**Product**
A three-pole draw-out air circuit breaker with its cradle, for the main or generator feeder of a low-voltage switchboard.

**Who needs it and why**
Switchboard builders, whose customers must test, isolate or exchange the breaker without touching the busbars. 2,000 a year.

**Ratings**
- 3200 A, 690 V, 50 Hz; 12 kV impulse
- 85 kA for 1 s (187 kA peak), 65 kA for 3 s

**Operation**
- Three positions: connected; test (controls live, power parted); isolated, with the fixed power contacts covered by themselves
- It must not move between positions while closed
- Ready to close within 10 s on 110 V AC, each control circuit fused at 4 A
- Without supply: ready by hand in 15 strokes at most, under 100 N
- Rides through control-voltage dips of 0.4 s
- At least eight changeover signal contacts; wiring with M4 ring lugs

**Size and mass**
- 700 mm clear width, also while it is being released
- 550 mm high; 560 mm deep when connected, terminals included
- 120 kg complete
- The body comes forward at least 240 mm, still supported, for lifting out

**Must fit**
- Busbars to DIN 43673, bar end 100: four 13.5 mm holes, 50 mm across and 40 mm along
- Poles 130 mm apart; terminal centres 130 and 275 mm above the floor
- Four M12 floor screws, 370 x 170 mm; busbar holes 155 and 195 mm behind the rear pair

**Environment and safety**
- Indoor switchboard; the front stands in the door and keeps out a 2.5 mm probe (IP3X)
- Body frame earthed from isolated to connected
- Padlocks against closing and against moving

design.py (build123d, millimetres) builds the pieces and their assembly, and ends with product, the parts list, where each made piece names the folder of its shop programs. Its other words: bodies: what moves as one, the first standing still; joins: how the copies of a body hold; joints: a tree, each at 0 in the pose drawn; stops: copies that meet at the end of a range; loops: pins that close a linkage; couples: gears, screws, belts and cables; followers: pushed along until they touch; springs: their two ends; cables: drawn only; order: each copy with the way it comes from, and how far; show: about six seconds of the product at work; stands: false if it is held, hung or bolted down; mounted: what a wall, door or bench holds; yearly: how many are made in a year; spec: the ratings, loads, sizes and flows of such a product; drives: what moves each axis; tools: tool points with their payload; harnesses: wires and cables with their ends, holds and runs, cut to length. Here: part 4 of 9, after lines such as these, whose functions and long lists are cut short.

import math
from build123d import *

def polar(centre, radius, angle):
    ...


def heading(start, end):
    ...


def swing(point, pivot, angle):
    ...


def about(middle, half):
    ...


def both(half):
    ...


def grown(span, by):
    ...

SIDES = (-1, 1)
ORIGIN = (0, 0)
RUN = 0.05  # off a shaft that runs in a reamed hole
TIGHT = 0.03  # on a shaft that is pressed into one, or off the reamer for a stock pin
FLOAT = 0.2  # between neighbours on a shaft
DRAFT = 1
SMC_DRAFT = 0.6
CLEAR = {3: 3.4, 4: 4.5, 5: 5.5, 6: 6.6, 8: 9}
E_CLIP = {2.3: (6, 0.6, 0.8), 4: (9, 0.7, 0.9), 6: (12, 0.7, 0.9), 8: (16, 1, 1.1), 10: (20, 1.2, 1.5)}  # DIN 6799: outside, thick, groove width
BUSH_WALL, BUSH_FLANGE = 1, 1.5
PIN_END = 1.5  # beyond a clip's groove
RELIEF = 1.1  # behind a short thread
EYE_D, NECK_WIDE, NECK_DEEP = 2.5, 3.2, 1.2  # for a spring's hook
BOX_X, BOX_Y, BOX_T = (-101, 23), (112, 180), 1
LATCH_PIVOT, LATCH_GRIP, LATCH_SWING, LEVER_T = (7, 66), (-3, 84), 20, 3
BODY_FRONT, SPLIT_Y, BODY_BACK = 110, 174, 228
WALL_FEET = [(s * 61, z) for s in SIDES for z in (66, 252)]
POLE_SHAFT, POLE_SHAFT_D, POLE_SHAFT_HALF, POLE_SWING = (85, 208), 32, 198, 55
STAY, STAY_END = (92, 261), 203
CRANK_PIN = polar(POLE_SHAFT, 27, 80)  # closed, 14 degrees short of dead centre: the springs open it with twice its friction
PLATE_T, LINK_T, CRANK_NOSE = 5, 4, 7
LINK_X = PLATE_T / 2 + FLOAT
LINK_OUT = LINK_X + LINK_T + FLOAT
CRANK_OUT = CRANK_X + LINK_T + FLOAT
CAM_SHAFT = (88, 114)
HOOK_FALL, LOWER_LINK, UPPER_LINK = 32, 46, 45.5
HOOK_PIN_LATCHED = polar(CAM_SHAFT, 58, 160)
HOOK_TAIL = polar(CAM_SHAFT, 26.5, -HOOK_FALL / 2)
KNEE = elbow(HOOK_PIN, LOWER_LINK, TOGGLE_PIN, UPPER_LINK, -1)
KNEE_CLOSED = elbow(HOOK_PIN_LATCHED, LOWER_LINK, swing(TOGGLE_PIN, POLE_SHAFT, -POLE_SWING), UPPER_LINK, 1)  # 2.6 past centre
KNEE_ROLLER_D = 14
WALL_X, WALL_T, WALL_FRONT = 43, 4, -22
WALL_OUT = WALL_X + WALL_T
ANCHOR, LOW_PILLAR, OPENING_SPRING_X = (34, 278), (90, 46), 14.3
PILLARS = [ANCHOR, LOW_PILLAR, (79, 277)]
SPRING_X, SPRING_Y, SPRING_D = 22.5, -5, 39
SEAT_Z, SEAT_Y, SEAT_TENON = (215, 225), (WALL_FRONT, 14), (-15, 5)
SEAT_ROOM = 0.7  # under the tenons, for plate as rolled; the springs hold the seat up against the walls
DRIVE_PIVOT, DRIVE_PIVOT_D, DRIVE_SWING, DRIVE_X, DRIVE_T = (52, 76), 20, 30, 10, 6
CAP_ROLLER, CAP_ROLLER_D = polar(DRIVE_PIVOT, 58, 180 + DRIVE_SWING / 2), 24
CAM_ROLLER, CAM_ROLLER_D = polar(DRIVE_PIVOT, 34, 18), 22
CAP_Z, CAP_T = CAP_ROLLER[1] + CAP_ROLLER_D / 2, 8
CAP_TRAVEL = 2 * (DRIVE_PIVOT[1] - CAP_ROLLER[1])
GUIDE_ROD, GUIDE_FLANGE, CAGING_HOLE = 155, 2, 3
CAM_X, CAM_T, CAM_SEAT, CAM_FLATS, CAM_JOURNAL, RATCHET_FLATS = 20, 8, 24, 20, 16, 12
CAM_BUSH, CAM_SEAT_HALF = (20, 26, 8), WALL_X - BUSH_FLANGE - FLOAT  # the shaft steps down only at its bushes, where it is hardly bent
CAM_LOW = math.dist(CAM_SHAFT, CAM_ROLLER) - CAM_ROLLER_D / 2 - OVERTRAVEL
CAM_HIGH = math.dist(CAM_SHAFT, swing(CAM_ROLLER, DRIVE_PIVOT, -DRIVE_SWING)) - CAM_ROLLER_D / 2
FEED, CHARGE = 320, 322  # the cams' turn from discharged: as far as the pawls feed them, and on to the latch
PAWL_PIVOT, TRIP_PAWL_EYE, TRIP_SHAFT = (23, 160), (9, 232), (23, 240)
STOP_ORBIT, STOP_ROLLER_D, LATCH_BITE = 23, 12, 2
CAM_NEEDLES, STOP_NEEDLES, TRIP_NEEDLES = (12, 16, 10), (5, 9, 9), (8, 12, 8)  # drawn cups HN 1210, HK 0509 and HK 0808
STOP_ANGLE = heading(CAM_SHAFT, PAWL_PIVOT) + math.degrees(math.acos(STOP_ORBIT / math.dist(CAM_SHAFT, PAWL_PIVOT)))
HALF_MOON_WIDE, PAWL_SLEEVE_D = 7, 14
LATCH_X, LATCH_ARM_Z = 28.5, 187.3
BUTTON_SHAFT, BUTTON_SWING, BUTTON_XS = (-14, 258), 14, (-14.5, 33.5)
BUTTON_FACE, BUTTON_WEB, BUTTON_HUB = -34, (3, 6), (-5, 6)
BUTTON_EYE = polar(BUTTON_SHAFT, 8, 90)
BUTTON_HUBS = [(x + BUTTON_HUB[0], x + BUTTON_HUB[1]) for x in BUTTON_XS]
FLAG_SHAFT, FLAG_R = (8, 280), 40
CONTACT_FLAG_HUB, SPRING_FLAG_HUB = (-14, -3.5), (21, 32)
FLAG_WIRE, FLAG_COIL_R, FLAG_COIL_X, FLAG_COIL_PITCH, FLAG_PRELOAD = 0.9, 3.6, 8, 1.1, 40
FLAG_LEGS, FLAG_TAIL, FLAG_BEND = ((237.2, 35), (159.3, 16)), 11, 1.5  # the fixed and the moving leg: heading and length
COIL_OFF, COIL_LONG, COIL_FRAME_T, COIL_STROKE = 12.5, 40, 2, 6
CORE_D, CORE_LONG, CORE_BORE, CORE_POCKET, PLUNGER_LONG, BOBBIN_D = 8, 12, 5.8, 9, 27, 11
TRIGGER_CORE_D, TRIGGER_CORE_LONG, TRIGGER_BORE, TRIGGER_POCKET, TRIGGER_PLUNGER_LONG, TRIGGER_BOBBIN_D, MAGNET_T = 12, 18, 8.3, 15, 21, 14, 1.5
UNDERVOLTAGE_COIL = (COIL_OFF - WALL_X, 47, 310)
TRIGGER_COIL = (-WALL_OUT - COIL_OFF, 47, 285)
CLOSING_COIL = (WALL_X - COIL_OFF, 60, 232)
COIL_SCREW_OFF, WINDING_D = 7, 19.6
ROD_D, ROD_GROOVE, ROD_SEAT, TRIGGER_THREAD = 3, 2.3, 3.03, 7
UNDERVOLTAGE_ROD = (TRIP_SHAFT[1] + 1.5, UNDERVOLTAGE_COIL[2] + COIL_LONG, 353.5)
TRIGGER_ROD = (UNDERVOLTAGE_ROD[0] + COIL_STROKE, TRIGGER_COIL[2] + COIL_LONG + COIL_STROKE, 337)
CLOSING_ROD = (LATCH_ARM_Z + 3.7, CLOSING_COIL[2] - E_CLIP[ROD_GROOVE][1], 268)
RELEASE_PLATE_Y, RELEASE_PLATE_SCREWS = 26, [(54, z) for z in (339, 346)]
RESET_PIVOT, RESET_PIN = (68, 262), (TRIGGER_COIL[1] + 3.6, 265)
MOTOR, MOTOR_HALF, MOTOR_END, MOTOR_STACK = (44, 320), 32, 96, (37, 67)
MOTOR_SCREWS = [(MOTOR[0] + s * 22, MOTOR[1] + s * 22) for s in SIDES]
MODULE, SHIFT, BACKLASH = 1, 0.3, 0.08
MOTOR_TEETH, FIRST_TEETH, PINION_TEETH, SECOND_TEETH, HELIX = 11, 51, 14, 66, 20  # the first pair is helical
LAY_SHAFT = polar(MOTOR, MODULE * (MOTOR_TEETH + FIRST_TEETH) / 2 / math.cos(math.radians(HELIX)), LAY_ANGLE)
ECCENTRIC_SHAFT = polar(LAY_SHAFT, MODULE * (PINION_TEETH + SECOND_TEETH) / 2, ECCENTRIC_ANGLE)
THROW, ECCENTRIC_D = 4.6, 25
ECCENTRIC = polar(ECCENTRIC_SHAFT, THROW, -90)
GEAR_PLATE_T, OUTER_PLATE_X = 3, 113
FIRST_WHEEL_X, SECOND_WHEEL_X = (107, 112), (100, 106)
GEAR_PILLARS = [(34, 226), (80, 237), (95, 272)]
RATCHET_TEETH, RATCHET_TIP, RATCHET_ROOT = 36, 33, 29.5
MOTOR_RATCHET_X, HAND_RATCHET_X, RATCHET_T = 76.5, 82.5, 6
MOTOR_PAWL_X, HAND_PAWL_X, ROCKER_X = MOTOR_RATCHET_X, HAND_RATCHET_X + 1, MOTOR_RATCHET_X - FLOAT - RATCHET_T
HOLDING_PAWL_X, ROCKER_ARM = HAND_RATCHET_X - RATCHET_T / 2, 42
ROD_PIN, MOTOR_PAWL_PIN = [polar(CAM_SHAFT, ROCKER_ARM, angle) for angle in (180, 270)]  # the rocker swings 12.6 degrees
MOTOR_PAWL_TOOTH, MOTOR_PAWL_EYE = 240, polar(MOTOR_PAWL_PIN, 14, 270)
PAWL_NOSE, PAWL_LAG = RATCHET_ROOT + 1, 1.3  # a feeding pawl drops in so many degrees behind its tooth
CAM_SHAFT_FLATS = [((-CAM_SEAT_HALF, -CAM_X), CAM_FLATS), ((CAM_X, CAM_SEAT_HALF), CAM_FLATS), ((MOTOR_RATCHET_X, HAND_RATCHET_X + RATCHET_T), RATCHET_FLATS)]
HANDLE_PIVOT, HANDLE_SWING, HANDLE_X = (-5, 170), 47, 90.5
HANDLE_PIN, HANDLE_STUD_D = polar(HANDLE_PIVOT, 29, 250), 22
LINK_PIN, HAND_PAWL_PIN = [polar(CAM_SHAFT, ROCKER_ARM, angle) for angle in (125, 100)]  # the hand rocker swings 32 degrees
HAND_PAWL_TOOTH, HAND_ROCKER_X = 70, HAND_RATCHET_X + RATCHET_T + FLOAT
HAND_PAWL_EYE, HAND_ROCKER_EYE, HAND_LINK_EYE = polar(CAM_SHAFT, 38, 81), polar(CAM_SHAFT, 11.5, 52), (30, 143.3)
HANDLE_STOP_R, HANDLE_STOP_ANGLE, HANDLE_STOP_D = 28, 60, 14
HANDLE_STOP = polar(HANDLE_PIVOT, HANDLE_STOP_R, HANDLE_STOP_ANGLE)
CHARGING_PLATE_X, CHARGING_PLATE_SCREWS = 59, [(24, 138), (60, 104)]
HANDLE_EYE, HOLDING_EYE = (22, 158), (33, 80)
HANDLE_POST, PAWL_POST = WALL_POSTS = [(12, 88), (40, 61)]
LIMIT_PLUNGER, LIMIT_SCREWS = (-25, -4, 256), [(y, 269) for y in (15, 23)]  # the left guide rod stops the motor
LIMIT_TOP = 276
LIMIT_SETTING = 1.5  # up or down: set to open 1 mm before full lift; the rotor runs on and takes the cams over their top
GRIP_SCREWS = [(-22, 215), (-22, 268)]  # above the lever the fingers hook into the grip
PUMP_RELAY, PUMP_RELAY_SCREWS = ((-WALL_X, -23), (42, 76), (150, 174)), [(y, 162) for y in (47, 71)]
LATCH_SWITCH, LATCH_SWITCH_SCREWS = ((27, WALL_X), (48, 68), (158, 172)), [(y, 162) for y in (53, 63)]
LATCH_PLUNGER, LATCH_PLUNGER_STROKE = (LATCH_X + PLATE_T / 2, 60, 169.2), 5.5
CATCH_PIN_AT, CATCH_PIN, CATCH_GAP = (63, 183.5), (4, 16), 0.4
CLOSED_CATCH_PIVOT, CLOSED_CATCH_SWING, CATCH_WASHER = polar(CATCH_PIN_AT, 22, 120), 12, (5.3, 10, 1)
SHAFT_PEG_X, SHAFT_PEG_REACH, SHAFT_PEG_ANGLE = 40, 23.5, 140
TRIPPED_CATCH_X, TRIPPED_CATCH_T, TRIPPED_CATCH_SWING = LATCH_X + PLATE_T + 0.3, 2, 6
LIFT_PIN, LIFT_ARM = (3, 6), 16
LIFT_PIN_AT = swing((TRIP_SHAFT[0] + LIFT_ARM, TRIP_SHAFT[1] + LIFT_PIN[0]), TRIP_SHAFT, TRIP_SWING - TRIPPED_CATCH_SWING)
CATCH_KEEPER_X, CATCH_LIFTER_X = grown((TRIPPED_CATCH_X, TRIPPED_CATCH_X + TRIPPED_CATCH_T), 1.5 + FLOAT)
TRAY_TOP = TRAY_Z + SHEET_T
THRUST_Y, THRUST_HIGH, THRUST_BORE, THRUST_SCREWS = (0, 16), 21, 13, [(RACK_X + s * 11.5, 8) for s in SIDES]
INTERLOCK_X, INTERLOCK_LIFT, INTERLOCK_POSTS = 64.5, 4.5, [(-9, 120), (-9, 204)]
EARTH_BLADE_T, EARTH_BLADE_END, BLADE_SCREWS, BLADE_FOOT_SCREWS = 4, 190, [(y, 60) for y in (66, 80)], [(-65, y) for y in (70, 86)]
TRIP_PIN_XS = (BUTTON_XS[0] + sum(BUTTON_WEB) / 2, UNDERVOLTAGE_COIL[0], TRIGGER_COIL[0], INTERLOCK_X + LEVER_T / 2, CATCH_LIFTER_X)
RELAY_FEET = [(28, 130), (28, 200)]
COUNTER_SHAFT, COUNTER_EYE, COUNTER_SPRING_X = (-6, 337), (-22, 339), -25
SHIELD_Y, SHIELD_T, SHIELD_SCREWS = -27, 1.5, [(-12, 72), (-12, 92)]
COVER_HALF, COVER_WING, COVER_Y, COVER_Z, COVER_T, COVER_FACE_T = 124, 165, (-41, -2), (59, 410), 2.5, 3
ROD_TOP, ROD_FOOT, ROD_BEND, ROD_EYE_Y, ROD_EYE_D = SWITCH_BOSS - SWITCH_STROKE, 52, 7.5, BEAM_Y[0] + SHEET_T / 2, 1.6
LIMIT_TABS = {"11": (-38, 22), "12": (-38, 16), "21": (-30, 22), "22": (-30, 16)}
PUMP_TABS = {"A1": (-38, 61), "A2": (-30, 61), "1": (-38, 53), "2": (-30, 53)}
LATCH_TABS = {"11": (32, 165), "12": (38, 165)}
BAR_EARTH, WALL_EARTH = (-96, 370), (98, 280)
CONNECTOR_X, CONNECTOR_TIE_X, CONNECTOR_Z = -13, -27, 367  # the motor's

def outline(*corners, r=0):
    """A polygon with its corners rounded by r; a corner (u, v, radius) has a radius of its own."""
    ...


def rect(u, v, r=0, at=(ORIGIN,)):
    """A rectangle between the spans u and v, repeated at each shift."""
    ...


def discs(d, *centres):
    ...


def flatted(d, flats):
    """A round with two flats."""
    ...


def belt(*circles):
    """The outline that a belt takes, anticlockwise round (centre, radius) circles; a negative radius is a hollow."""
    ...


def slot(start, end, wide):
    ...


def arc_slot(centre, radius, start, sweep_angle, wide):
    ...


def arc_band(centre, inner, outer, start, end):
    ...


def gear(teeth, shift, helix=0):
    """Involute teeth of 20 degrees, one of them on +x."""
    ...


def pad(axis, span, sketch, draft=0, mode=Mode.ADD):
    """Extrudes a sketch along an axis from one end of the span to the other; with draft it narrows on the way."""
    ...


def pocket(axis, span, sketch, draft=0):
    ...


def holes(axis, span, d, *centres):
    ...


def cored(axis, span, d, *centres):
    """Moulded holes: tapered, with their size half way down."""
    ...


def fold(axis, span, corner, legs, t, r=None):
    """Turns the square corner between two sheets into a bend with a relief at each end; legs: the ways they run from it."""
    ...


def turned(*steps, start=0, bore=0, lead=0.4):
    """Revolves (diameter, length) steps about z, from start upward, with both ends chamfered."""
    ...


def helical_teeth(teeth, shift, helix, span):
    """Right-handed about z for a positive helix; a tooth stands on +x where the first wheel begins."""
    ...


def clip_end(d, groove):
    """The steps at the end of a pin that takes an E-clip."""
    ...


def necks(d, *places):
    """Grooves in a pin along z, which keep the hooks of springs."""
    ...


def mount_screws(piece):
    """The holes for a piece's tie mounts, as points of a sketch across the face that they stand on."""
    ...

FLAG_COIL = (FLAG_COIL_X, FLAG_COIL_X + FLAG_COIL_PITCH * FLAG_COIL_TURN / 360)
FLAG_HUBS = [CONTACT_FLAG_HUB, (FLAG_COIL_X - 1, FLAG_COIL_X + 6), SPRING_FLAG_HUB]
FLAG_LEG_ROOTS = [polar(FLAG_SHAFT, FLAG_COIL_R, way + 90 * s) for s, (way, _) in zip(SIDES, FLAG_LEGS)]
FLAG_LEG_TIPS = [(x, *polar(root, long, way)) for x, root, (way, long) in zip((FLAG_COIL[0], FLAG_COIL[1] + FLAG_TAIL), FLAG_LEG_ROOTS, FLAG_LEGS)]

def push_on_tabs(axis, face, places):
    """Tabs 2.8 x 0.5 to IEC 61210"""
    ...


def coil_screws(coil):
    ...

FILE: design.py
def mechanism_wall(s, top=(), bottom=()):
    """What both walls have; further corners of the upper edge run from the rear forward, those of the lower edge backward."""
    web, foot = (s * WALL_X, s * WALL_OUT), (BODY_FRONT - WALL_T, BODY_FRONT)
    pad("x", web, outline((WALL_FRONT, 62, 4), (-14, 54, 4), *bottom, (60, 54, 4), (78, 37, 4), (100, 37, 4), (100, 54), (BODY_FRONT, 54), (BODY_FRONT, 286, 3), *top,
                          (-8, 287, 4), (WALL_FRONT, 268, 4)))
    for x, z in WALL_FEET[2:]:
        low, high = about(z, 12)
        pad("y", foot, outline((web[0], low), (s * (x + 10), low, 4), (s * (x + 10), high, 4), (web[0], high)))
        fold("z", (low, high), (web[0], BODY_FRONT), (s, -1), WALL_T)
        holes("y", foot, CLEAR[6], (s * x, z))
    pocket("x", web, slot(polar(POLE_SHAFT, 1, 180), (130, POLE_SHAFT[1]), POLE_SHAFT_D + FLOAT))  # it leaves the poles' thrust to the saddles
    pocket("x", web, rect(grown(SEAT_TENON, 0.1), (SEAT_Z[0] - SEAT_ROOM, SEAT_Z[1])))
    holes("x", web, CAM_BUSH[1], CAM_SHAFT)
    holes("x", web, 14, DRIVE_PIVOT)
    holes("x", web, 8, PAWL_PIVOT)
    holes("x", web, TRIP_NEEDLES[1] - TIGHT, TRIP_SHAFT)
    holes("x", web, 3.6, BUTTON_SHAFT, FLAG_SHAFT)
    holes("x", web, CLEAR[5], *PILLARS)
    holes("x", web, 4, *SHIELD_SCREWS)
    return web


def make_left_wall():
    with BuildPart() as wall:
        web = mechanism_wall(-1, top=[(68, 287, 4), (62, 352, 4), (32, 352, 4), (26, 287, 4)])
        holes("x", web, CLEAR[3], *coil_screws(UNDERVOLTAGE_COIL), *coil_screws(TRIGGER_COIL), *PUMP_RELAY_SCREWS)
        holes("x", web, 6, *BLADE_SCREWS)
        for y, z in LIMIT_SCREWS:
            pocket("x", web, slot((y, z - LIMIT_SETTING), (y, z + LIMIT_SETTING), 3.2))
        holes("x", web, 5, *RELAY_FEET, RESET_PIVOT, STAY)
        holes("x", web, 3, *RELEASE_PLATE_SCREWS, *mount_screws("Left wall"))
        holes("x", web, 4, WALL_EARTH)
        holes("x", web, 8.4, CRANK_PIN)  # lets the middle crank's pin in
    return wall.part


def make_right_wall():
    (front, back), tips, throat = grown(THRUST_Y, 0.1), 32, TRAY_TOP + THRUST_HIGH + 1
    fork = [(-10, 54, 1), (-10, tips, 2), (front, tips, 1), (front, throat, 0.5), (back, throat, 0.5), (back, tips, 1), (27, tips, 2), (34, 54, 4)]
    with BuildPart() as wall:
        web = mechanism_wall(1, bottom=fork)
        holes("x", web, CLEAR[3], *coil_screws(CLOSING_COIL), *LATCH_SWITCH_SCREWS)
        holes("x", web, CLEAR[5], *GEAR_PILLARS)
        holes("x", web, 12, ECCENTRIC_SHAFT)
        holes("x", web, 14.1, HANDLE_PIVOT)
        holes("x", web, 8.1, HANDLE_STOP)
        holes("x", web, 5, *CHARGING_PLATE_SCREWS, CLOSED_CATCH_PIVOT)
        holes("x", web, 6.1, *WALL_POSTS, *INTERLOCK_POSTS)
        holes("x", web, 3, *mount_screws("Right wall"))
    return wall.part


def pillar(long):
    turned((10, long))
    holes("z", (0, 11), 5)
    holes("z", (long, long - 11), 5)


def make_wall_pillar():
    with BuildPart() as piece:
        pillar(2 * WALL_X)
        necks(10, *[WALL_X + x for x in (*both(30.5), *both(OPENING_SPRING_X), 0)])
    return piece.part


def make_gear_pillar():
    with BuildPart() as piece:
        pillar(MOTOR_END - WALL_OUT)
    return piece.part


def make_flanged_bush(bore, outside, long):
    with BuildPart() as bush:
        turned((outside + 4, BUSH_FLANGE), (outside, long), start=-BUSH_FLANGE, bore=bore, lead=0.2)
    return bush.part


def make_spring_shield():
    out = WALL_OUT + SHIELD_T
    face = (SHIELD_Y, SHIELD_Y + SHIELD_T)
    with BuildPart() as shield:
        pad("y", face, rect(both(44), (63, 146), 1))
        pad("y", face, rect(both(out), (63, 100)))
        for s in SIDES:
            pad("x", (s * WALL_OUT, s * out), outline((SHIELD_Y, 63), (-5, 63, 2), (-5, 100, 2), (SHIELD_Y, 100)))
            fold("z", (63, 100), (s * out, SHIELD_Y), (-s, 1), SHIELD_T)
        holes("x", both(out), CLEAR[4], *SHIELD_SCREWS)
        holes("y", face, 3.4, *[(x, z) for x in (-33, 0, 33) for z in (76, 123)])
    return shield.part


# Closing springs and their drive


def make_spring_seat():
    with BuildPart() as seat:
        pad("z", SEAT_Z, rect(both(WALL_X), SEAT_Y))
        pad("z", SEAT_Z, rect(both(WALL_OUT), SEAT_TENON))
        pocket("z", SEAT_Z, rect(both(8), (7, 30), 3))  # for the trip pawl
        holes("z", SEAT_Z, 10.2, *[(s * SPRING_X, SPRING_Y) for s in SIDES])
    return seat.part


def make_spring_cap():
    """Hardened, since the roller runs on it."""
    with BuildPart() as cap:
        pad("z", (0, CAP_T), slot((-SPRING_X, 0), (SPRING_X, 0), SPRING_D - 1))
        holes("z", (0, CAP_T), 9, *[(s * SPRING_X, 0) for s in SIDES])
    return cap.part


def make_guide_rod():
    """A service pin through its cross hole cages the springs under their seat while they are fitted or taken out"""
    with BuildPart() as rod:
        turned((9 + TIGHT, CAP_T), (10, GUIDE_ROD - CAP_T), lead=0.3)
        holes("y", both(5), CAGING_HOLE, (0, GUIDE_ROD - 5))
    return rod.part


def spring_centre(long):
    turned((SPRING_D - 1, GUIDE_FLANGE), (28, long), bore=10.2, lead=0.8)


def make_spring_guide():
    with BuildPart() as guide:
        spring_centre(58)
    return guide.part


def make_spring_spigot():
    """Centres a closing spring's upper end under the seat"""
    with BuildPart() as piece:
        spring_centre(24)
    return piece.part


def make_drive_lever():
    """The cams turn it to charge the springs; released, its front edge throws the toggle's knee past centre, and the end of its window
    lands on the cam shaft. Lever, pivot and shaft give 0.8 under the 11 J that are left: 14 kN a side, 330 MPa in the shaft
    (about 630 where its flats end) and 85 in its bushes"""
    thick = (0, DRIVE_T)
    lean = heading(KNEE, KNEE_CLOSED)
    reach, orbit = KNEE_ROLLER_D / 2 + 0.3, math.dist(DRIVE_PIVOT, CAM_SHAFT)
    landing = math.degrees((0.5 + RUN / 2) / orbit)
    tip = polar(polar(KNEE_CLOSED, KNEE_ROLLER_D / 2 + 1.2 + 3.5, lean - 90), 1, lean)
    window_end = swing(CAM_SHAFT, DRIVE_PIVOT, DRIVE_SWING)
    with BuildPart() as lever:
        pad("x", thick, belt((CAP_ROLLER, 11), (DRIVE_PIVOT, 20), (CAM_ROLLER, 14), (CAM_SHAFT, 21), (tip, 3.5), (KNEE, -reach),
                             (window_end, 17), ((12, 102), -30)))
        pocket("x", thick, arc_slot(DRIVE_PIVOT, orbit, heading(DRIVE_PIVOT, CAM_SHAFT) + landing, DRIVE_SWING, CAM_SEAT + 1))
        holes("x", thick, DRIVE_PIVOT_D, DRIVE_PIVOT)
        holes("x", thick, 12, CAP_ROLLER, CAM_ROLLER)
    return lever.part


def make_drive_pivot():
    """Stands between the walls, and carries the holding pawl outside the right one."""
    with BuildPart() as pin:
        turned((14 - RUN, WALL_T), (DRIVE_PIVOT_D - RUN, 2 * WALL_X), (14 - RUN, HOLDING_PAWL_X - FLOAT - WALL_X), (10 - RUN, RATCHET_T + 2 * FLOAT),
               *clip_end(10 - RUN, 8), start=-WALL_OUT)
    return pin.part


def make_drive_sleeve():
    with BuildPart() as sleeve:
        turned((DRIVE_PIVOT_D + 4, WALL_X - DRIVE_X - DRIVE_T - FLOAT), bore=DRIVE_PIVOT_D)
    return sleeve.part


def make_cap_roller_pin():
    with BuildPart() as pin:
        turned((12 + TIGHT, DRIVE_T), (14 - RUN, 2 * DRIVE_X), (12 + TIGHT, DRIVE_T), start=-DRIVE_X - DRIVE_T)
    return pin.part


def make_cap_roller():
    with BuildPart() as roller:
        turned((CAP_ROLLER_D, 2 * (DRIVE_X - FLOAT)), start=FLOAT - DRIVE_X, bore=14)
    return roller.part


def make_cam_roller_pin():
    end = [(12 + TIGHT, DRIVE_T), (CAM_NEEDLES[0], CAM_X + CAM_T + FLOAT - DRIVE_X - DRIVE_T), *clip_end(CAM_NEEDLES[0], 10)]
    with BuildPart() as pin:
        turned(*end[::-1], (14, 2 * DRIVE_X), *end, start=-DRIVE_X - sum(long for _, long in end))
    return pin.part


def make_cam_roller():
    with BuildPart() as roller:
        turned((CAM_ROLLER_D, CAM_X + CAM_T - DRIVE_X - DRIVE_T - FLOAT), bore=CAM_NEEDLES[1] - TIGHT)
    return roller.part


def make_stop_pin():
    race, _, long = STOP_NEEDLES
    with BuildPart() as pin:
        turned((race, CAM_T + long + 2 * FLOAT), (10, 2), start=-CAM_T)
    return pin.part


def make_stop_roller():
    """Rolls off the closing latch, so that the coil needs 11 N with all springs; there it gives 18 N at 85 % of its voltage"""
    with BuildPart() as roller:
        turned((STOP_ROLLER_D, STOP_NEEDLES[2]), bore=STOP_NEEDLES[1] - TIGHT, lead=0.2)
    return roller.part


def make_cam():
    """The flank rises most where the springs are weakest; past its top it urges the cam on against the latch with 2.7 times its friction"""
    start = heading(CAM_SHAFT, swing(CAM_ROLLER, DRIVE_PIVOT, -DRIVE_SWING))
    top, brink, steps = FEED - 12, CHARGE + 4, 14
    shares = [k / steps for k in range(steps + 1)]
    flank = [polar(ORIGIN, CAM_LOW + (CAM_HIGH - CAM_LOW) * share * (1.4 - 0.4 * share), start + 8 + (top - 8) * share) for share in shares]
    edge, foot = polar(ORIGIN, CAM_HIGH - 0.7, start + brink), polar(ORIGIN, CAM_LOW, start + brink)
    with BuildPart() as cam:
        with BuildSketch():
            with BuildLine():
                Spline(*flank)
                ThreePointArc(flank[-1], polar(ORIGIN, CAM_HIGH - 0.18, start + (top + brink) / 2), edge)
                Line(edge, foot)
                CenterArc(ORIGIN, CAM_LOW, start + brink, 368 - brink)
            make_face()
        extrude(amount=CAM_T)
        pocket("z", (0, CAM_T), flatted(CAM_SEAT + 0.1, CAM_FLATS + 0.1))
        holes("z", (0, CAM_T), STOP_NEEDLES[0] - TIGHT, polar(ORIGIN, STOP_ORBIT, STOP_ANGLE + CHARGE))
    return cam.part


def make_cam_shaft():
    shoulder, end, outer = HAND_RATCHET_X + RATCHET_T, HAND_ROCKER_X + RATCHET_T + FLOAT, WALL_X + CAM_BUSH[2]
    journal = (CAM_BUSH[0] - RUN, outer - CAM_SEAT_HALF)
    with BuildPart() as shaft:
        turned(journal, (CAM_SEAT - RUN, 2 * CAM_SEAT_HALF), journal, (CAM_JOURNAL - RUN, shoulder - outer), (RATCHET_FLATS - RUN, end - shoulder), start=-outer)
        for span, flats in CAM_SHAFT_FLATS:
            pocket("z", span, rect(both(10), both(2), at=[(0, s * (flats / 2 + 2)) for s in SIDES]))
        holes("z", (end, end - 14), 6)
    return shaft.part


def make_cam_sleeve():
    """It ends short of the shaft's shoulder, so that the shoulders set the end play, and not the cams' rolled plate"""
    with BuildPart() as sleeve:
        turned((CAM_SEAT + 4, CAM_SEAT_HALF - CAM_X - CAM_T - FLOAT), bore=CAM_SEAT)
    return sleeve.part

def make_closing_latch():
    """Its end, an arc about its pivot, props the cam's stop roller; the ON button pushes its nose, the closing coil its rear arm"""
    pin = polar(CAM_SHAFT, STOP_ORBIT, STOP_ANGLE)
    aim, reach = heading(PAWL_PIVOT, pin), math.dist(PAWL_PIVOT, pin) - STOP_ROLLER_D / 2 - RUN
    prop = [swing((PAWL_PIVOT[0] + u, PAWL_PIVOT[1] + v), PAWL_PIVOT, aim)
            for u, v in ((14, -10), (reach + 1, -9), (reach + 1, LATCH_BITE), (reach - 2, LATCH_BITE), (reach - 5.5, -2), (22, 0))]
    nose_y = BUTTON_FACE + COVER_T + FLOAT
    with BuildPart() as latch:
        pad("x", (0, PLATE_T), outline(*[(*corner, 0.6) for corner in prop], (33, 164, 4), (44, 178, 4), (68, 180), (68, LATCH_ARM_Z), (26, LATCH_ARM_Z, 3),
                                       (22, 233), (nose_y, 233), (nose_y, 227), (SEAT_Y[1], 227, 1), (SEAT_Y[1], 216), (15, 154, 4), r=2))
        pocket("x", (0, PLATE_T), arc_band(PAWL_PIVOT, reach, reach + 3, aim - 12, aim + 5))
        holes("x", (0, PLATE_T), 8, PAWL_PIVOT)
        holes("x", (0, PLATE_T), EYE_D, (46, LATCH_ARM_Z - 3.5))
        holes("x", (0, PLATE_T), CATCH_PIN[0] - TIGHT, CATCH_PIN_AT)
    return latch.part


def catch(pivot, t):
    """An arm that lies on the closing latch's pin by its weight; the face of its tooth stands square to the line from its pivot."""
    r = CATCH_PIN[0] / 2
    face, aim = math.dist(pivot, CATCH_PIN_AT) + r + CATCH_GAP, heading(pivot, CATCH_PIN_AT)
    corners = ((0, -4, 0), (face - 12, r, 5), (face, r, 0.3), (face, -r, 0.3), (face + 5, -r, 1), (face + 5, r + 6, 3), (0, 5, 0))
    pad("x", (0, t), outline(*[(*swing((pivot[0] + u, pivot[1] + v), pivot, aim), radius) for u, v, radius in corners]))


def make_closed_catch():
    """Drawn fallen; at the end of the opening stroke the pole shaft's peg pushes its tail and lifts it."""
    pivot = CLOSED_CATCH_PIVOT
    peg = polar(polar(POLE_SHAFT, SHAFT_PEG_REACH, SHAFT_PEG_ANGLE), CATCH_PIN[0] / 2 - 0.3, SHAFT_PEG_ANGLE + 90)
    touch = swing(peg, pivot, -CLOSED_CATCH_SWING)
    aim = heading(pivot, touch)
    top = polar(touch, 6, aim)
    with BuildPart() as lever:
        pad("x", (0, LEVER_T), discs(14, pivot))
        catch(pivot, LEVER_T)
        pad("x", (0, LEVER_T), outline(pivot, (*top, 2), (*polar(top, 6, aim + 90), 2), polar(pivot, 6, aim + 90)))
        holes("x", (0, LEVER_T), 7, pivot)
    return lever.part


def make_tripped_catch():
    """Hangs loose on the trip shaft, which lifts it only in the last degrees of setting: it never hinders a trip."""
    thick = (0, TRIPPED_CATCH_T)
    with BuildPart() as lever:
        pad("x", thick, belt((TRIP_SHAFT, 8.5), (LIFT_PIN_AT, 4)))
        catch(TRIP_SHAFT, TRIPPED_CATCH_T)
        holes("x", thick, 10.1, TRIP_SHAFT)
        holes("x", thick, LIFT_PIN[0] - TIGHT, LIFT_PIN_AT)
    return lever.part


# Toggle and trip latch


def make_hook():
    """Drawn latched: its ledge lies on the trip pawl and holds the foot of the toggle."""
    with BuildPart() as hook:
        pad("x", (0, PLATE_T), discs(36, CAM_SHAFT))
        pad("x", (0, PLATE_T), slot(CAM_SHAFT, HOOK_TAIL, 8))
        pad("x", (0, PLATE_T), arc_band(CAM_SHAFT, 56, 68, 134, 168))
        pad("x", (0, PLATE_T), outline(polar(CAM_SHAFT, 14, 80), polar(CAM_SHAFT, 42, 146), polar(CAM_SHAFT, 56, 134), polar(CAM_SHAFT, 68, 168),
                                       polar(CAM_SHAFT, 52, 171), polar(CAM_SHAFT, 14, 240)))
        holes("x", (0, PLATE_T), CAM_SEAT + 2 * BUSH_WALL, CAM_SHAFT)
        holes("x", (0, PLATE_T), 8, HOOK_PIN_LATCHED)
        holes("x", (0, PLATE_T), EYE_D, HOOK_TAIL)
    return hook.part


def make_hook_spacer():
    with BuildPart() as spacer:
        turned((CAM_SEAT + 6, DRIVE_X - LINK_X - FLOAT), bore=CAM_SEAT)
    return spacer.part


def make_lower_link():
    """Past centre its edge rests on the pawl's sleeve; as the hook falls, its horn kicks the knee back over."""
    lean = heading(HOOK_PIN_LATCHED, KNEE_CLOSED)
    stop = polar(ORIGIN, math.dist(HOOK_PIN_LATCHED, PAWL_PIVOT), heading(HOOK_PIN_LATCHED, PAWL_PIVOT) - lean)
    with BuildPart() as link:
        pad("z", (0, LINK_T), belt((ORIGIN, 8.5), ((LOWER_LINK, 0), 8.5), ((LOWER_LINK + 5, 12.2), 3), (polar(stop, 26 - PAWL_SLEEVE_D / 2, 80), -26)))
        holes("z", (0, LINK_T), 8, ORIGIN, (LOWER_LINK, 0))
    return link.part


def make_upper_link():
    with BuildPart() as link:
        pad("z", (0, PLATE_T), slot(ORIGIN, (UPPER_LINK, 0), 17))
        holes("z", (0, PLATE_T), 8, ORIGIN, (UPPER_LINK, 0))
    return link.part


def link_pin(half):
    """A pin of 8 with a clip at half from its middle on each side."""
    end = clip_end(8 - RUN, 6)
    turned(*end[::-1], (8 - RUN, 2 * half), *end, start=-half - sum(long for _, long in end))


def make_link_pin():
    with BuildPart() as pin:
        link_pin(LINK_OUT)
    return pin.part


def make_crank_pin():
    with BuildPart() as pin:
        link_pin(CRANK_OUT)
    return pin.part


def make_long_pin():
    """At the knee it carries the rollers, on the middle crank the opening springs."""
    with BuildPart() as pin:
        link_pin(DRIVE_X + DRIVE_T + FLOAT)
    return pin.part


def make_knee_roller():
    with BuildPart() as roller:
        turned((KNEE_ROLLER_D, DRIVE_X + DRIVE_T - LINK_OUT), bore=8)
    return roller.part


def make_trip_pawl():
    """Drawn latched: the hook presses its toe away, the half moon holds its tail."""
    y, z = TRIP_SHAFT
    with BuildPart() as pawl:
        pad("x", (0, PLATE_T), outline((11, 120), (23.5, 120, 1), (*polar(CAM_SHAFT, 64, 168.7), 0.3), (*polar(CAM_SHAFT, 69, 168), 0.4), (23, 141),
                                       (31, 156, 6), (31, 166, 6), (21, 182, 10), (y - 5.05, 228), (y - 5.05, z - 0.4, 0), (y - 12, z - 1.2, 0.5),
                                       (11, 180), (14, 158), r=3))
        pad("x", (0, PLATE_T), discs(7, TRIP_PAWL_EYE))
        holes("x", (0, PLATE_T), 8, PAWL_PIVOT)
        holes("x", (0, PLATE_T), EYE_D, TRIP_PAWL_EYE)
    return pawl.part


def make_pawl_pivot():
    with BuildPart() as pin:
        turned((8 - RUN, WALL_T), (PAWL_SLEEVE_D, WALL_X - LINK_X), (8 - RUN, WALL_OUT + LINK_X), start=-WALL_OUT)
    return pin.part


def make_pawl_sleeve():
    with BuildPart() as sleeve:
        turned((PAWL_SLEEVE_D, LATCH_X - FLOAT - LINK_X), bore=8)
    return sleeve.part


def make_trip_shaft():
    journal = WALL_X - FLOAT
    with BuildPart() as shaft:
        turned((TRIP_NEEDLES[0], 22), (10, 2 * journal), (TRIP_NEEDLES[0], 28), start=-journal - 22)
        pocket("z", both(HALF_MOON_WIDE / 2), rect(both(6), (-6, 0)))
        holes("x", both(6), 3, *[(0, x) for x in (*TRIP_PIN_XS, CATCH_KEEPER_X)])
    return shaft.part


# Buttons and flags


def hub_shaft(*hubs):
    """A thin shaft between the walls, with a clip's groove on each side of each hub."""
    turned((3.5, WALL_T), (5, 2 * WALL_X), (3.5, WALL_T), start=-WALL_OUT, lead=0.3)
    for x in hub_grooves(*hubs):
        revolve(Plane.XZ * rect((2, 3), (x, x + E_CLIP[4][2])), Axis.Z, mode=Mode.SUBTRACT)


def hub_grooves(*hubs):
    return [x for left, right in hubs for x in (left - FLOAT - E_CLIP[4][2], right + FLOAT)]


def make_button_shaft():
    with BuildPart() as shaft:
        hub_shaft(*BUTTON_HUBS)
    return shaft.part


def make_flag_shaft():
    with BuildPart() as shaft:
        hub_shaft(*FLAG_HUBS)
    return shaft.part


def make_button():
    """A hanging paddle; its heel rests on the spring seat, its finger lifts the trip shaft's pin."""
    parting = BUTTON_WEB[1]
    paddle = rect((BUTTON_FACE, BUTTON_FACE + COVER_T), (228, 251))
    with BuildPart() as button:
        for edge in both(14.5):
            pad("x", (parting, edge), paddle, SMC_DRAFT)
        pad("x", BUTTON_WEB, outline((BUTTON_FACE + 1, 238, 0), (-12, 236), (-6, SEAT_Z[1], 1), (0, SEAT_Z[1], 1), (3, 233.6, 0.5), (-6, 233), (-11, 258),
                                     (-17, 258), (-22, 249), (BUTTON_FACE + 1, 249, 0), r=2))
        pad("x", BUTTON_WEB, belt((BUTTON_SHAFT, 3), (BUTTON_EYE, 2.5)))
        holes("x", BUTTON_WEB, 1.6, BUTTON_EYE)
        pad("x", BUTTON_HUB[::-1], discs(10, BUTTON_SHAFT), DRAFT)
        cored("x", BUTTON_HUB, 5.3, BUTTON_SHAFT)
    return button.part


def flag(parting, wide, angles, hub):
    """The curved face of an indicator and its hub, drafted both ways from the web."""
    for edge in wide:
        pad("x", (parting, edge), arc_band(FLAG_SHAFT, FLAG_R - 2.2, FLAG_R, *angles), SMC_DRAFT)
    pad("x", hub, discs(10, FLAG_SHAFT), DRAFT)
    cored("x", hub, 5.3, FLAG_SHAFT)


def make_contact_flag():
    """The toggle's crank lifts its foot as the contacts close."""
    parting = CONTACT_FLAG_HUB[1]
    with BuildPart() as piece:
        pad("x", (parting - 3, parting), outline((*polar(FLAG_SHAFT, FLAG_R - 1, 155), 0), (*polar(FLAG_SHAFT, FLAG_R - 1, 172), 0), (6, 277), (27.6, 242.2),
                                                 (35, 226), (24, 224), (24, 219.5), (46, 209), (42, 230), (11, 283), r=1.5))
        flag(parting, (-28, 4), (140, 188), CONTACT_FLAG_HUB[::-1])
        y, z = polar(FLAG_SHAFT, FLAG_R - 1, 145)
        holes("y", about(y, 4), ROD_EYE_D, (COUNTER_SPRING_X, z))  # for the counter's spring
    return piece.part


def make_spring_flag():
    """The right guide rod lifts its toe at the end of the charge; its heel rests on the buttons' shaft."""
    parting = SPRING_FLAG_HUB[0]
    toe = CAP_Z + GUIDE_ROD + CAP_TRAVEL - 4.6
    heel = BUTTON_SHAFT[1] + 2.5
    with BuildPart() as piece:
        pad("x", (parting, parting + 3), outline((*polar(FLAG_SHAFT, FLAG_R - 1, 178), 0), (*polar(FLAG_SHAFT, FLAG_R - 1, 198), 0), (-17, heel), (-11, heel),
                                                 (-2, 264), (-1, toe), (4, toe), (11, 282), r=1.5))
        flag(parting, (19, 51), (163, 207), SPRING_FLAG_HUB)
    return piece.part


def make_flag_spring():
    """A torsion spring: one leg bears on the buttons' shaft, the other presses the spring flag down."""
    (fixed, moving), (first, last) = FLAG_LEG_ROOTS, FLAG_COIL
    with BuildPart() as spring:
        pad("x", grown(FLAG_COIL, 0.5), discs(2 * FLAG_COIL_R + FLAG_WIRE + 0.1, FLAG_SHAFT))
        holes("x", grown(FLAG_COIL, 0.5), 2 * FLAG_COIL_R - FLAG_WIRE - 0.1, FLAG_SHAFT)
        with BuildLine() as legs:
            Line((first, *fixed), FLAG_LEG_TIPS[0])
            FilletPolyline((last, *moving), (last, *FLAG_LEG_TIPS[1][1:]), FLAG_LEG_TIPS[1], radius=FLAG_BEND)
        for leg in legs.wires():
            sweep(Plane(leg @ 0, z_dir=leg % 0) * discs(FLAG_WIRE), leg)
    return spring.part


# Release magnets: a plunger slides through one end of the frame toward a core at the other, with a spring between the two


def make_coil_frame(core=CORE_D):
    t = COIL_FRAME_T
    with BuildPart() as frame:
        pad("x", (COIL_OFF - t, COIL_OFF), rect(both(11), (0, COIL_LONG)))
        for z, s in ((0, 1), (COIL_LONG, -1)):
            pad("z", (z, z + s * t), outline((COIL_OFF, -11), (COIL_OFF, 11), (-10, 11, 3), (-10, -11, 3)))
            fold("y", both(11), (COIL_OFF, z), (-1, s), t)
        holes("z", (0, t), core + FLOAT)
        holes("z", (COIL_LONG - t, COIL_LONG), ROD_D + FLOAT)
        holes("x", (COIL_OFF - t, COIL_OFF), 3, *coil_screws((0, 0, 0)))
    return frame.part


def make_bobbin(core=CORE_D, tube=BOBBIN_D):
    with BuildPart() as bobbin:
        turned((tube, 2), (20, 1.5), (tube, 29), (20, 1.5), (tube, 2), start=COIL_FRAME_T, bore=core, lead=0.2)
    return bobbin.part


def make_winding(tube=BOBBIN_D):
    with BuildPart() as winding:
        turned((WINDING_D, 29), start=COIL_FRAME_T + 3.5, bore=tube, lead=0)
    return winding.part


def make_core(d=CORE_D, long=CORE_LONG, bore=CORE_BORE, deep=CORE_POCKET):
    with BuildPart() as core:
        turned((d + TIGHT, long), bore=3.2, lead=0.3)
        holes("z", (long, long - deep), bore)
    return core.part


def make_plunger(core=CORE_D, long=PLUNGER_LONG):
    with BuildPart() as plunger:
        turned((core - FLOAT, long), bore=ROD_SEAT, lead=0.3)
    return plunger.part


def make_trigger_frame():
    return make_coil_frame(TRIGGER_CORE_D)


def make_trigger_bobbin():
    return make_bobbin(TRIGGER_CORE_D, TRIGGER_BOBBIN_D)


def make_trigger_winding():
    return make_winding(TRIGGER_BOBBIN_D)


def make_trigger_core():
    return make_core(TRIGGER_CORE_D, TRIGGER_CORE_LONG, TRIGGER_BORE, TRIGGER_POCKET)


def make_trigger_plunger():
    return make_plunger(TRIGGER_CORE_D, TRIGGER_PLUNGER_LONG)


def release_rod(tip, groove, top):
    """Not magnetic; its clip stops the plunger's way out on the frame."""
    wide = E_CLIP[ROD_GROOVE][2]
    with BuildPart() as rod:
        turned((ROD_D, groove - tip), (ROD_GROOVE, wide), (ROD_D, top - groove - wide), lead=0.3)
    return rod.part


def make_undervoltage_rod():
    return release_rod(*UNDERVOLTAGE_ROD)


def make_trigger_rod():
    """Not magnetic; a lock nut on its threaded top ends the stroke on the frame."""
    tip, _, top = TRIGGER_ROD
    with BuildPart() as rod:
        turned((ROD_D, TRIGGER_THREAD), (ROD_GROOVE, RELIEF), (ROD_D, top - tip - RELIEF - TRIGGER_THREAD), lead=0.3)
    return rod.part


def make_closing_rod():
    return release_rod(*CLOSING_ROD)


def make_release_plate():
    """Guards the undervoltage release's leads. The motor's connector is tied to its ear"""
    t, front, (low, high) = BOX_T, RELEASE_PLATE_Y, (335, 351)
    foot, post, tip, (under, top) = (-WALL_OUT - t, -WALL_OUT), CONNECTOR_X - 4, CONNECTOR_TIE_X - 5.5, about(CONNECTOR_Z, 4)
    with BuildPart() as plate:
        pad("y", (front, front + t), outline((foot[0], high), (foot[0], low), (-42, low), (-42, 314, 2), (-2, 314, 2), (-2, high, 2),
                                             (-23, high), (-26.5, high - 6, 1), (-30.5, high - 1, 1), (-34.5, high - 6, 1), (-38, high)))
        pad("y", (front, front + t), outline((post, high), (CONNECTOR_X + 4, high), (CONNECTOR_X + 4, top, 2), (tip, top, 1), (tip, under, 1), (post, under, 1)))
        pocket("y", (front, front + t), tie_slots([(CONNECTOR_TIE_X, z) for z in (under, top)]))
        pad("x", foot, outline((front, low), (59, low, 2), (59, high, 2), (front, high)))
        fold("z", (low, high), (foot[0], front), (1, 1), t)
        holes("x", foot, CLEAR[3], *RELEASE_PLATE_SCREWS)
    return plate.part


def make_reset_lever():
    """As the breaker opens, a crank on the pole shaft pushes its toe, and its pin lifts the trigger back onto the magnet"""
    toe = polar(swing(CRANK_PIN, POLE_SHAFT, POLE_SWING), CRANK_NOSE + 3.05, 145)
    with BuildPart() as lever:
        pad("x", (0, LEVER_T), belt((RESET_PIVOT, 7), (RESET_PIN, 4.5), (toe, 3)))
        holes("x", (0, LEVER_T), 7, RESET_PIVOT)
        holes("x", (0, LEVER_T), 3 - TIGHT, RESET_PIN)
    return lever.part


def make_rod_collar():
    with BuildPart() as collar:
        turned((15, 6), bore=ROD_SEAT)
    return collar.part


# Charging gear


def make_motor_frame():
    y, z = MOTOR
    with BuildPart() as frame:
        pad("x", (0, MOTOR_END), rect(about(y, MOTOR_HALF), about(z, MOTOR_HALF), 5))
        fillet(frame.edges().group_by(Axis.X)[0], 3)
        pad("x", (0, -6), discs(26, MOTOR))
        pocket("y", about(y, MOTOR_HALF), rect((7, 84), about(z, 25), 2))
        pocket("x", MOTOR_STACK, rect(about(y, 40), about(z, 40)))
        pad("x", MOTOR_STACK, discs(4, (y, z - 28), (y, z + 28)))
        holes("x", (-3, MOTOR_END), 8, MOTOR)
        holes("x", (MOTOR_END, MOTOR_END - 10), 5, *MOTOR_SCREWS)
    return frame.part


def make_motor_stator():
    y, z = MOTOR
    with BuildPart() as stator:
        pad("x", MOTOR_STACK, rect(about(y, MOTOR_HALF + 3), about(z, MOTOR_HALF - 0.5), 14))
        holes("x", MOTOR_STACK, 37, MOTOR)
        holes("x", MOTOR_STACK, 4, (y, z - 28), (y, z + 28))
    return stator.part


def make_motor_coil():
    with BuildPart() as coil:
        pad("z", (0, 12), rect(both(31), both(22), 12))
        fillet(coil.edges().group_by(Axis.Z)[-1], 6)
        holes("z", (0, 12), 37)
    return coil.part


def make_motor_tape():
    with BuildPart() as tape:
        pad("y", both(10), outline((-31.8, 0), (-19, 0), (-19, 12.8, 2), (-31.8, 12.8, 6.5)))
        add(make_motor_coil(), mode=Mode.SUBTRACT)
    return tape.part


def make_motor_strap():
    """Holds the field coil's taped ends to the stack."""
    stack, tape, t = MOTOR[0] - MOTOR_HALF - 3, MOTOR[0] - 31.8, 0.6
    with BuildPart() as strap:
        pad("z", about(MOTOR[1] - 5, 2.5), rect(grown(MOTOR_STACK, t), (stack - t, tape)))
        pad("z", about(MOTOR[1] - 5, 2.5), rect(grown(MOTOR_STACK, 11), (tape - t, tape)))
        pocket("z", about(MOTOR[1], MOTOR_HALF), rect(MOTOR_STACK, (stack, tape)))
    return strap.part


def make_motor_brush():
    with BuildPart() as holder:
        pad("z", (0, 6), rect((9.1, 33), both(4), 0.5))
    return holder.part


def make_motor_commutator():
    with BuildPart() as commutator:
        turned((18, 16), start=12, bore=12, lead=0)
        for angle in range(0, 360, 20):
            pocket("z", (12, 28), slot(polar(ORIGIN, 8.4, angle), polar(ORIGIN, 10, angle), 0.5))
    return commutator.part


def make_motor_brush_plate():
    with BuildPart() as plate:
        pad("z", (0, 1.6), rect(both(34), both(25), 2))
        holes("z", (0, 1.6), 20)
    return plate.part


def make_motor_rotor():
    with BuildPart() as rotor:
        turned((8 - RUN, 9.8), (12, 22.8), (36, 44), (12, 9.8), (8 - RUN, 15.2), start=-2.6)
        helical_teeth(MOTOR_TEETH, SHIFT, HELIX, (MOTOR_END + GEAR_PLATE_T, OUTER_PLATE_X + 1))
    return rotor.part


def make_limit_switch():
    with BuildPart() as switch:
        pad("x", (-WALL_X, -21.5), rect((-8, 27), (262, LIMIT_TOP), 1.5))
        holes("z", (262, 269), 4.1, LIMIT_PLUNGER[:2])
        holes("x", (-WALL_X, 6 - WALL_X), 3, *LIMIT_SCREWS)
        push_on_tabs("z", LIMIT_TOP, LIMIT_TABS.values())
    return switch.part


def make_latch_switch():
    wide, deep, high = LATCH_SWITCH
    with BuildPart() as switch:
        pad("x", wide, rect(deep, high, 1.5))
        holes("z", (high[1], LATCH_PLUNGER[2] - LATCH_PLUNGER_STROKE), 4.1, LATCH_PLUNGER[:2])
        holes("x", (WALL_X, WALL_X - 6), 3, *LATCH_SWITCH_SCREWS)
        push_on_tabs("y", deep[1], LATCH_TABS.values())
    return switch.part


def make_anti_pump_relay():
    wide, deep, high = PUMP_RELAY
    with BuildPart() as relay:
        pad("x", wide, rect(deep, high, 2))
        holes("x", (-WALL_X, 6 - WALL_X), 3, *PUMP_RELAY_SCREWS)
        push_on_tabs("z", high[1], PUMP_TABS.values())
    return relay.part


def gear_plate(*top):
    pad("x", (0, GEAR_PLATE_T), belt((GEAR_PILLARS[0], 8), (GEAR_PILLARS[1], 8), (GEAR_PILLARS[2], 8), *top))
    holes("x", (0, GEAR_PLATE_T), CLEAR[5], *GEAR_PILLARS)
    holes("x", (0, GEAR_PLATE_T), 6 + 2 * BUSH_WALL, LAY_SHAFT)
    holes("x", (0, GEAR_PLATE_T), 16, MOTOR)


def make_motor_plate():
    with BuildPart() as plate:
        gear_plate((MOTOR_SCREWS[1], 10), ((22, 342), 10), (MOTOR_SCREWS[0], 10))
        holes("x", (0, GEAR_PLATE_T), CLEAR[5], *MOTOR_SCREWS)
        holes("x", (0, GEAR_PLATE_T), 13, ECCENTRIC_SHAFT)
    return plate.part


def make_gear_plate():
    with BuildPart() as plate:
        gear_plate((LAY_SHAFT, 22), (MOTOR, 18))
        holes("x", (0, GEAR_PLATE_T), 8 + 2 * BUSH_WALL, ECCENTRIC_SHAFT)
    return plate.part


def make_pinion_shaft():
    face = MOTOR_END + GEAR_PLATE_T + FLOAT
    with BuildPart() as shaft:
        turned((6 - RUN, face - MOTOR_END), (8 + TIGHT, OUTER_PLATE_X - FLOAT - face), (6 - RUN, GEAR_PLATE_T + FLOAT), start=MOTOR_END)
        pad("z", (face, FIRST_WHEEL_X[0]), gear(PINION_TEETH, SHIFT))
    return shaft.part


def make_first_wheel():
    with BuildPart() as wheel:
        helical_teeth(FIRST_TEETH, -SHIFT, -HELIX, FIRST_WHEEL_X)
        holes("z", FIRST_WHEEL_X, 8)
    return wheel.part


def make_second_wheel():
    with BuildPart() as wheel:
        pad("z", SECOND_WHEEL_X, gear(SECOND_TEETH, -SHIFT))
        holes("z", SECOND_WHEEL_X, 10)
    return wheel.part


def make_eccentric_shaft():
    """Its two seats are knurled."""
    collar, seat = WALL_OUT + 1.5 + FLOAT, MOTOR_PAWL_X - 2
    with BuildPart() as shaft:
        turned((10 - RUN, collar - WALL_X - 0.5), (14, seat - collar), (12 + TIGHT, 10), (11.5, SECOND_WHEEL_X[0] - seat - 10),
               (10 + TIGHT, OUTER_PLATE_X - FLOAT - SECOND_WHEEL_X[0]), (8 - RUN, GEAR_PLATE_T + FLOAT), start=WALL_X + 0.5)
    return shaft.part


def make_eccentric():
    with BuildPart() as eccentric:
        turned((30, 1.8), (ECCENTRIC_D - RUN, PLATE_T + 2 * FLOAT), (23.9, 1.3), (ECCENTRIC_D - RUN, PIN_END), start=-2)  # groove for DIN 471
        holes("z", (-2, 8), 12, (0, THROW))
    return eccentric.part


def ratchet(pawl, stroke):
    """Teeth whose steep faces stand at whole pitches from +x. At full charge the pawl idles in a gap as long as its stroke, given in teeth."""
    pitch = 360 // RATCHET_TEETH
    missing = [(pawl + FEED - k * pitch) % 360 for k in range(stroke)]
    corners = []
    for angle in range(0, 360, pitch):
        if angle not in missing:
            corners += [polar(ORIGIN, RATCHET_TIP, angle - 1), polar(ORIGIN, RATCHET_TIP, angle), (*polar(ORIGIN, RATCHET_ROOT, angle), 0.3)]
        elif angle != missing[0]:
            corners.append(polar(ORIGIN, RATCHET_ROOT + 0.5, angle))
    pad("z", (0, RATCHET_T), outline(*corners))
    pocket("z", (0, RATCHET_T), flatted(CAM_JOURNAL + 0.1, RATCHET_FLATS + 0.1))


def make_hand_ratchet():
    with BuildPart() as wheel:
        ratchet(HAND_PAWL_TOOTH, 3)
    return wheel.part


def make_motor_ratchet():
    with BuildPart() as wheel:
        ratchet(MOTOR_PAWL_TOOTH, 1)
    return wheel.part


def make_motor_rod():
    with BuildPart() as rod:
        pad("x", (0, PLATE_T), slot(ROD_PIN, ECCENTRIC, 15))
        pad("x", (0, PLATE_T), discs(ECCENTRIC_D + 10, ECCENTRIC))
        holes("x", (0, PLATE_T), ECCENTRIC_D, ECCENTRIC)
        holes("x", (0, PLATE_T), 8, ROD_PIN)
    return rod.part


def make_rocker():
    """Swings on the cam shaft; its pawl feeds the ratchet one tooth for each turn of the eccentric"""
    with BuildPart() as rocker:
        pad("x", (0, RATCHET_T), belt((CAM_SHAFT, 15), (ROD_PIN, 9), (MOTOR_PAWL_PIN, 9)))
        holes("x", (0, RATCHET_T), CAM_JOURNAL + 2 * BUSH_WALL, CAM_SHAFT)
        holes("x", (0, RATCHET_T), 7, ROD_PIN, MOTOR_PAWL_PIN)
    return rocker.part

def make_hand_rocker():
    """Swings on the cam shaft's end; its pawl feeds the ratchet three teeth for each stroke"""
    with BuildPart() as rocker:
        pad("x", (0, RATCHET_T), belt((CAM_SHAFT, 15), (polar(CAM_SHAFT, 23, 72), -7), (HAND_PAWL_PIN, 8), (LINK_PIN, 8)))
        holes("x", (0, RATCHET_T), RATCHET_FLATS, CAM_SHAFT)
        holes("x", (0, RATCHET_T), 7, LINK_PIN, HAND_PAWL_PIN)
        holes("x", (0, RATCHET_T), EYE_D, HAND_ROCKER_EYE)
    return rocker.part


def make_hand_link():
    with BuildPart() as link:
        pad("x", (0, PLATE_T), slot(HANDLE_PIN, LINK_PIN, 14))
        holes("x", (0, PLATE_T), 8, HANDLE_PIN, LINK_PIN)
        holes("x", (0, PLATE_T), EYE_D, HAND_LINK_EYE)
    return link.part


def make_rocker_pin():
    with BuildPart() as pin:
        turned((7 + TIGHT, RATCHET_T), (8 - RUN, PLATE_T + 2 * FLOAT), (12, 2), start=-RATCHET_T)
    return pin.part


def feeding_pawl(pin, tooth):
    """A pawl on a rocker's pin; its flat nose lies square on the tooth's steep face, and the load pulls it in."""
    nose = tooth + PAWL_LAG
    pad("x", (0, PLATE_T), discs(15, pin))
    pad("x", (0, PLATE_T), outline(polar(CAM_SHAFT, PAWL_NOSE, nose), (*polar(CAM_SHAFT, 41, nose + 1), 2), polar(pin, 6, tooth + 20),
                                   polar(pin, -6, tooth + 30), (*polar(CAM_SHAFT, RATCHET_TIP + 1.5, nose + 9), 3), polar(CAM_SHAFT, PAWL_NOSE + 0.2, nose + 0.9)))
    holes("x", (0, PLATE_T), 8, pin)


def make_motor_pawl():
    with BuildPart() as pawl:
        pad("x", (0, PLATE_T), belt((MOTOR_PAWL_PIN, 7), (MOTOR_PAWL_EYE, 3)))
        feeding_pawl(MOTOR_PAWL_PIN, MOTOR_PAWL_TOOTH)
        holes("x", (0, PLATE_T), EYE_D, MOTOR_PAWL_EYE)
    return pawl.part


def make_hand_pawl():
    with BuildPart() as pawl:
        feeding_pawl(HAND_PAWL_PIN, HAND_PAWL_TOOTH)
        holes("x", (0, PLATE_T), EYE_D, HAND_PAWL_EYE)
    return pawl.part


def make_holding_pawl():
    """It lies on both ratchets and so bridges their gaps, close behind its tooth: the cams fall back less than the feeding pawls lag."""
    nose, thick = 190.1, (0, RATCHET_T)
    with BuildPart() as pawl:
        pad("x", thick, belt((DRIVE_PIVOT, 9), (HOLDING_EYE, 4)))
        pad("x", thick, outline((45, 78), (58, 78), (55.5, 99, 5), polar(CAM_SHAFT, PAWL_NOSE, nose + 0.9), polar(CAM_SHAFT, PAWL_NOSE - 0.2, nose),
                                (*polar(CAM_SHAFT, 40, nose + 1), 2)))
        holes("x", thick, 10, DRIVE_PIVOT)
        holes("x", thick, EYE_D, HOLDING_EYE)
    return pawl.part


def make_handle_lever():
    thick = (0, PLATE_T)
    with BuildPart() as lever:
        pad("x", thick, belt((HANDLE_PIN, 9), ((8, 147), -8), (HANDLE_EYE, 5), ((6, 178), 26), ((2, 219), -14), ((-21, GRIP_SCREWS[1][1]), 9), ((-18, 165), 12)))
        pocket("x", thick, arc_slot(HANDLE_PIVOT, HANDLE_STOP_R, HANDLE_STOP_ANGLE - HANDLE_SWING, HANDLE_SWING, 8.2))
        holes("x", thick, 14, HANDLE_PIVOT)
        holes("x", thick, 7, HANDLE_PIN)
        holes("x", thick, EYE_D, HANDLE_EYE)
        holes("x", thick, CLEAR[4], *GRIP_SCREWS)
    return lever.part
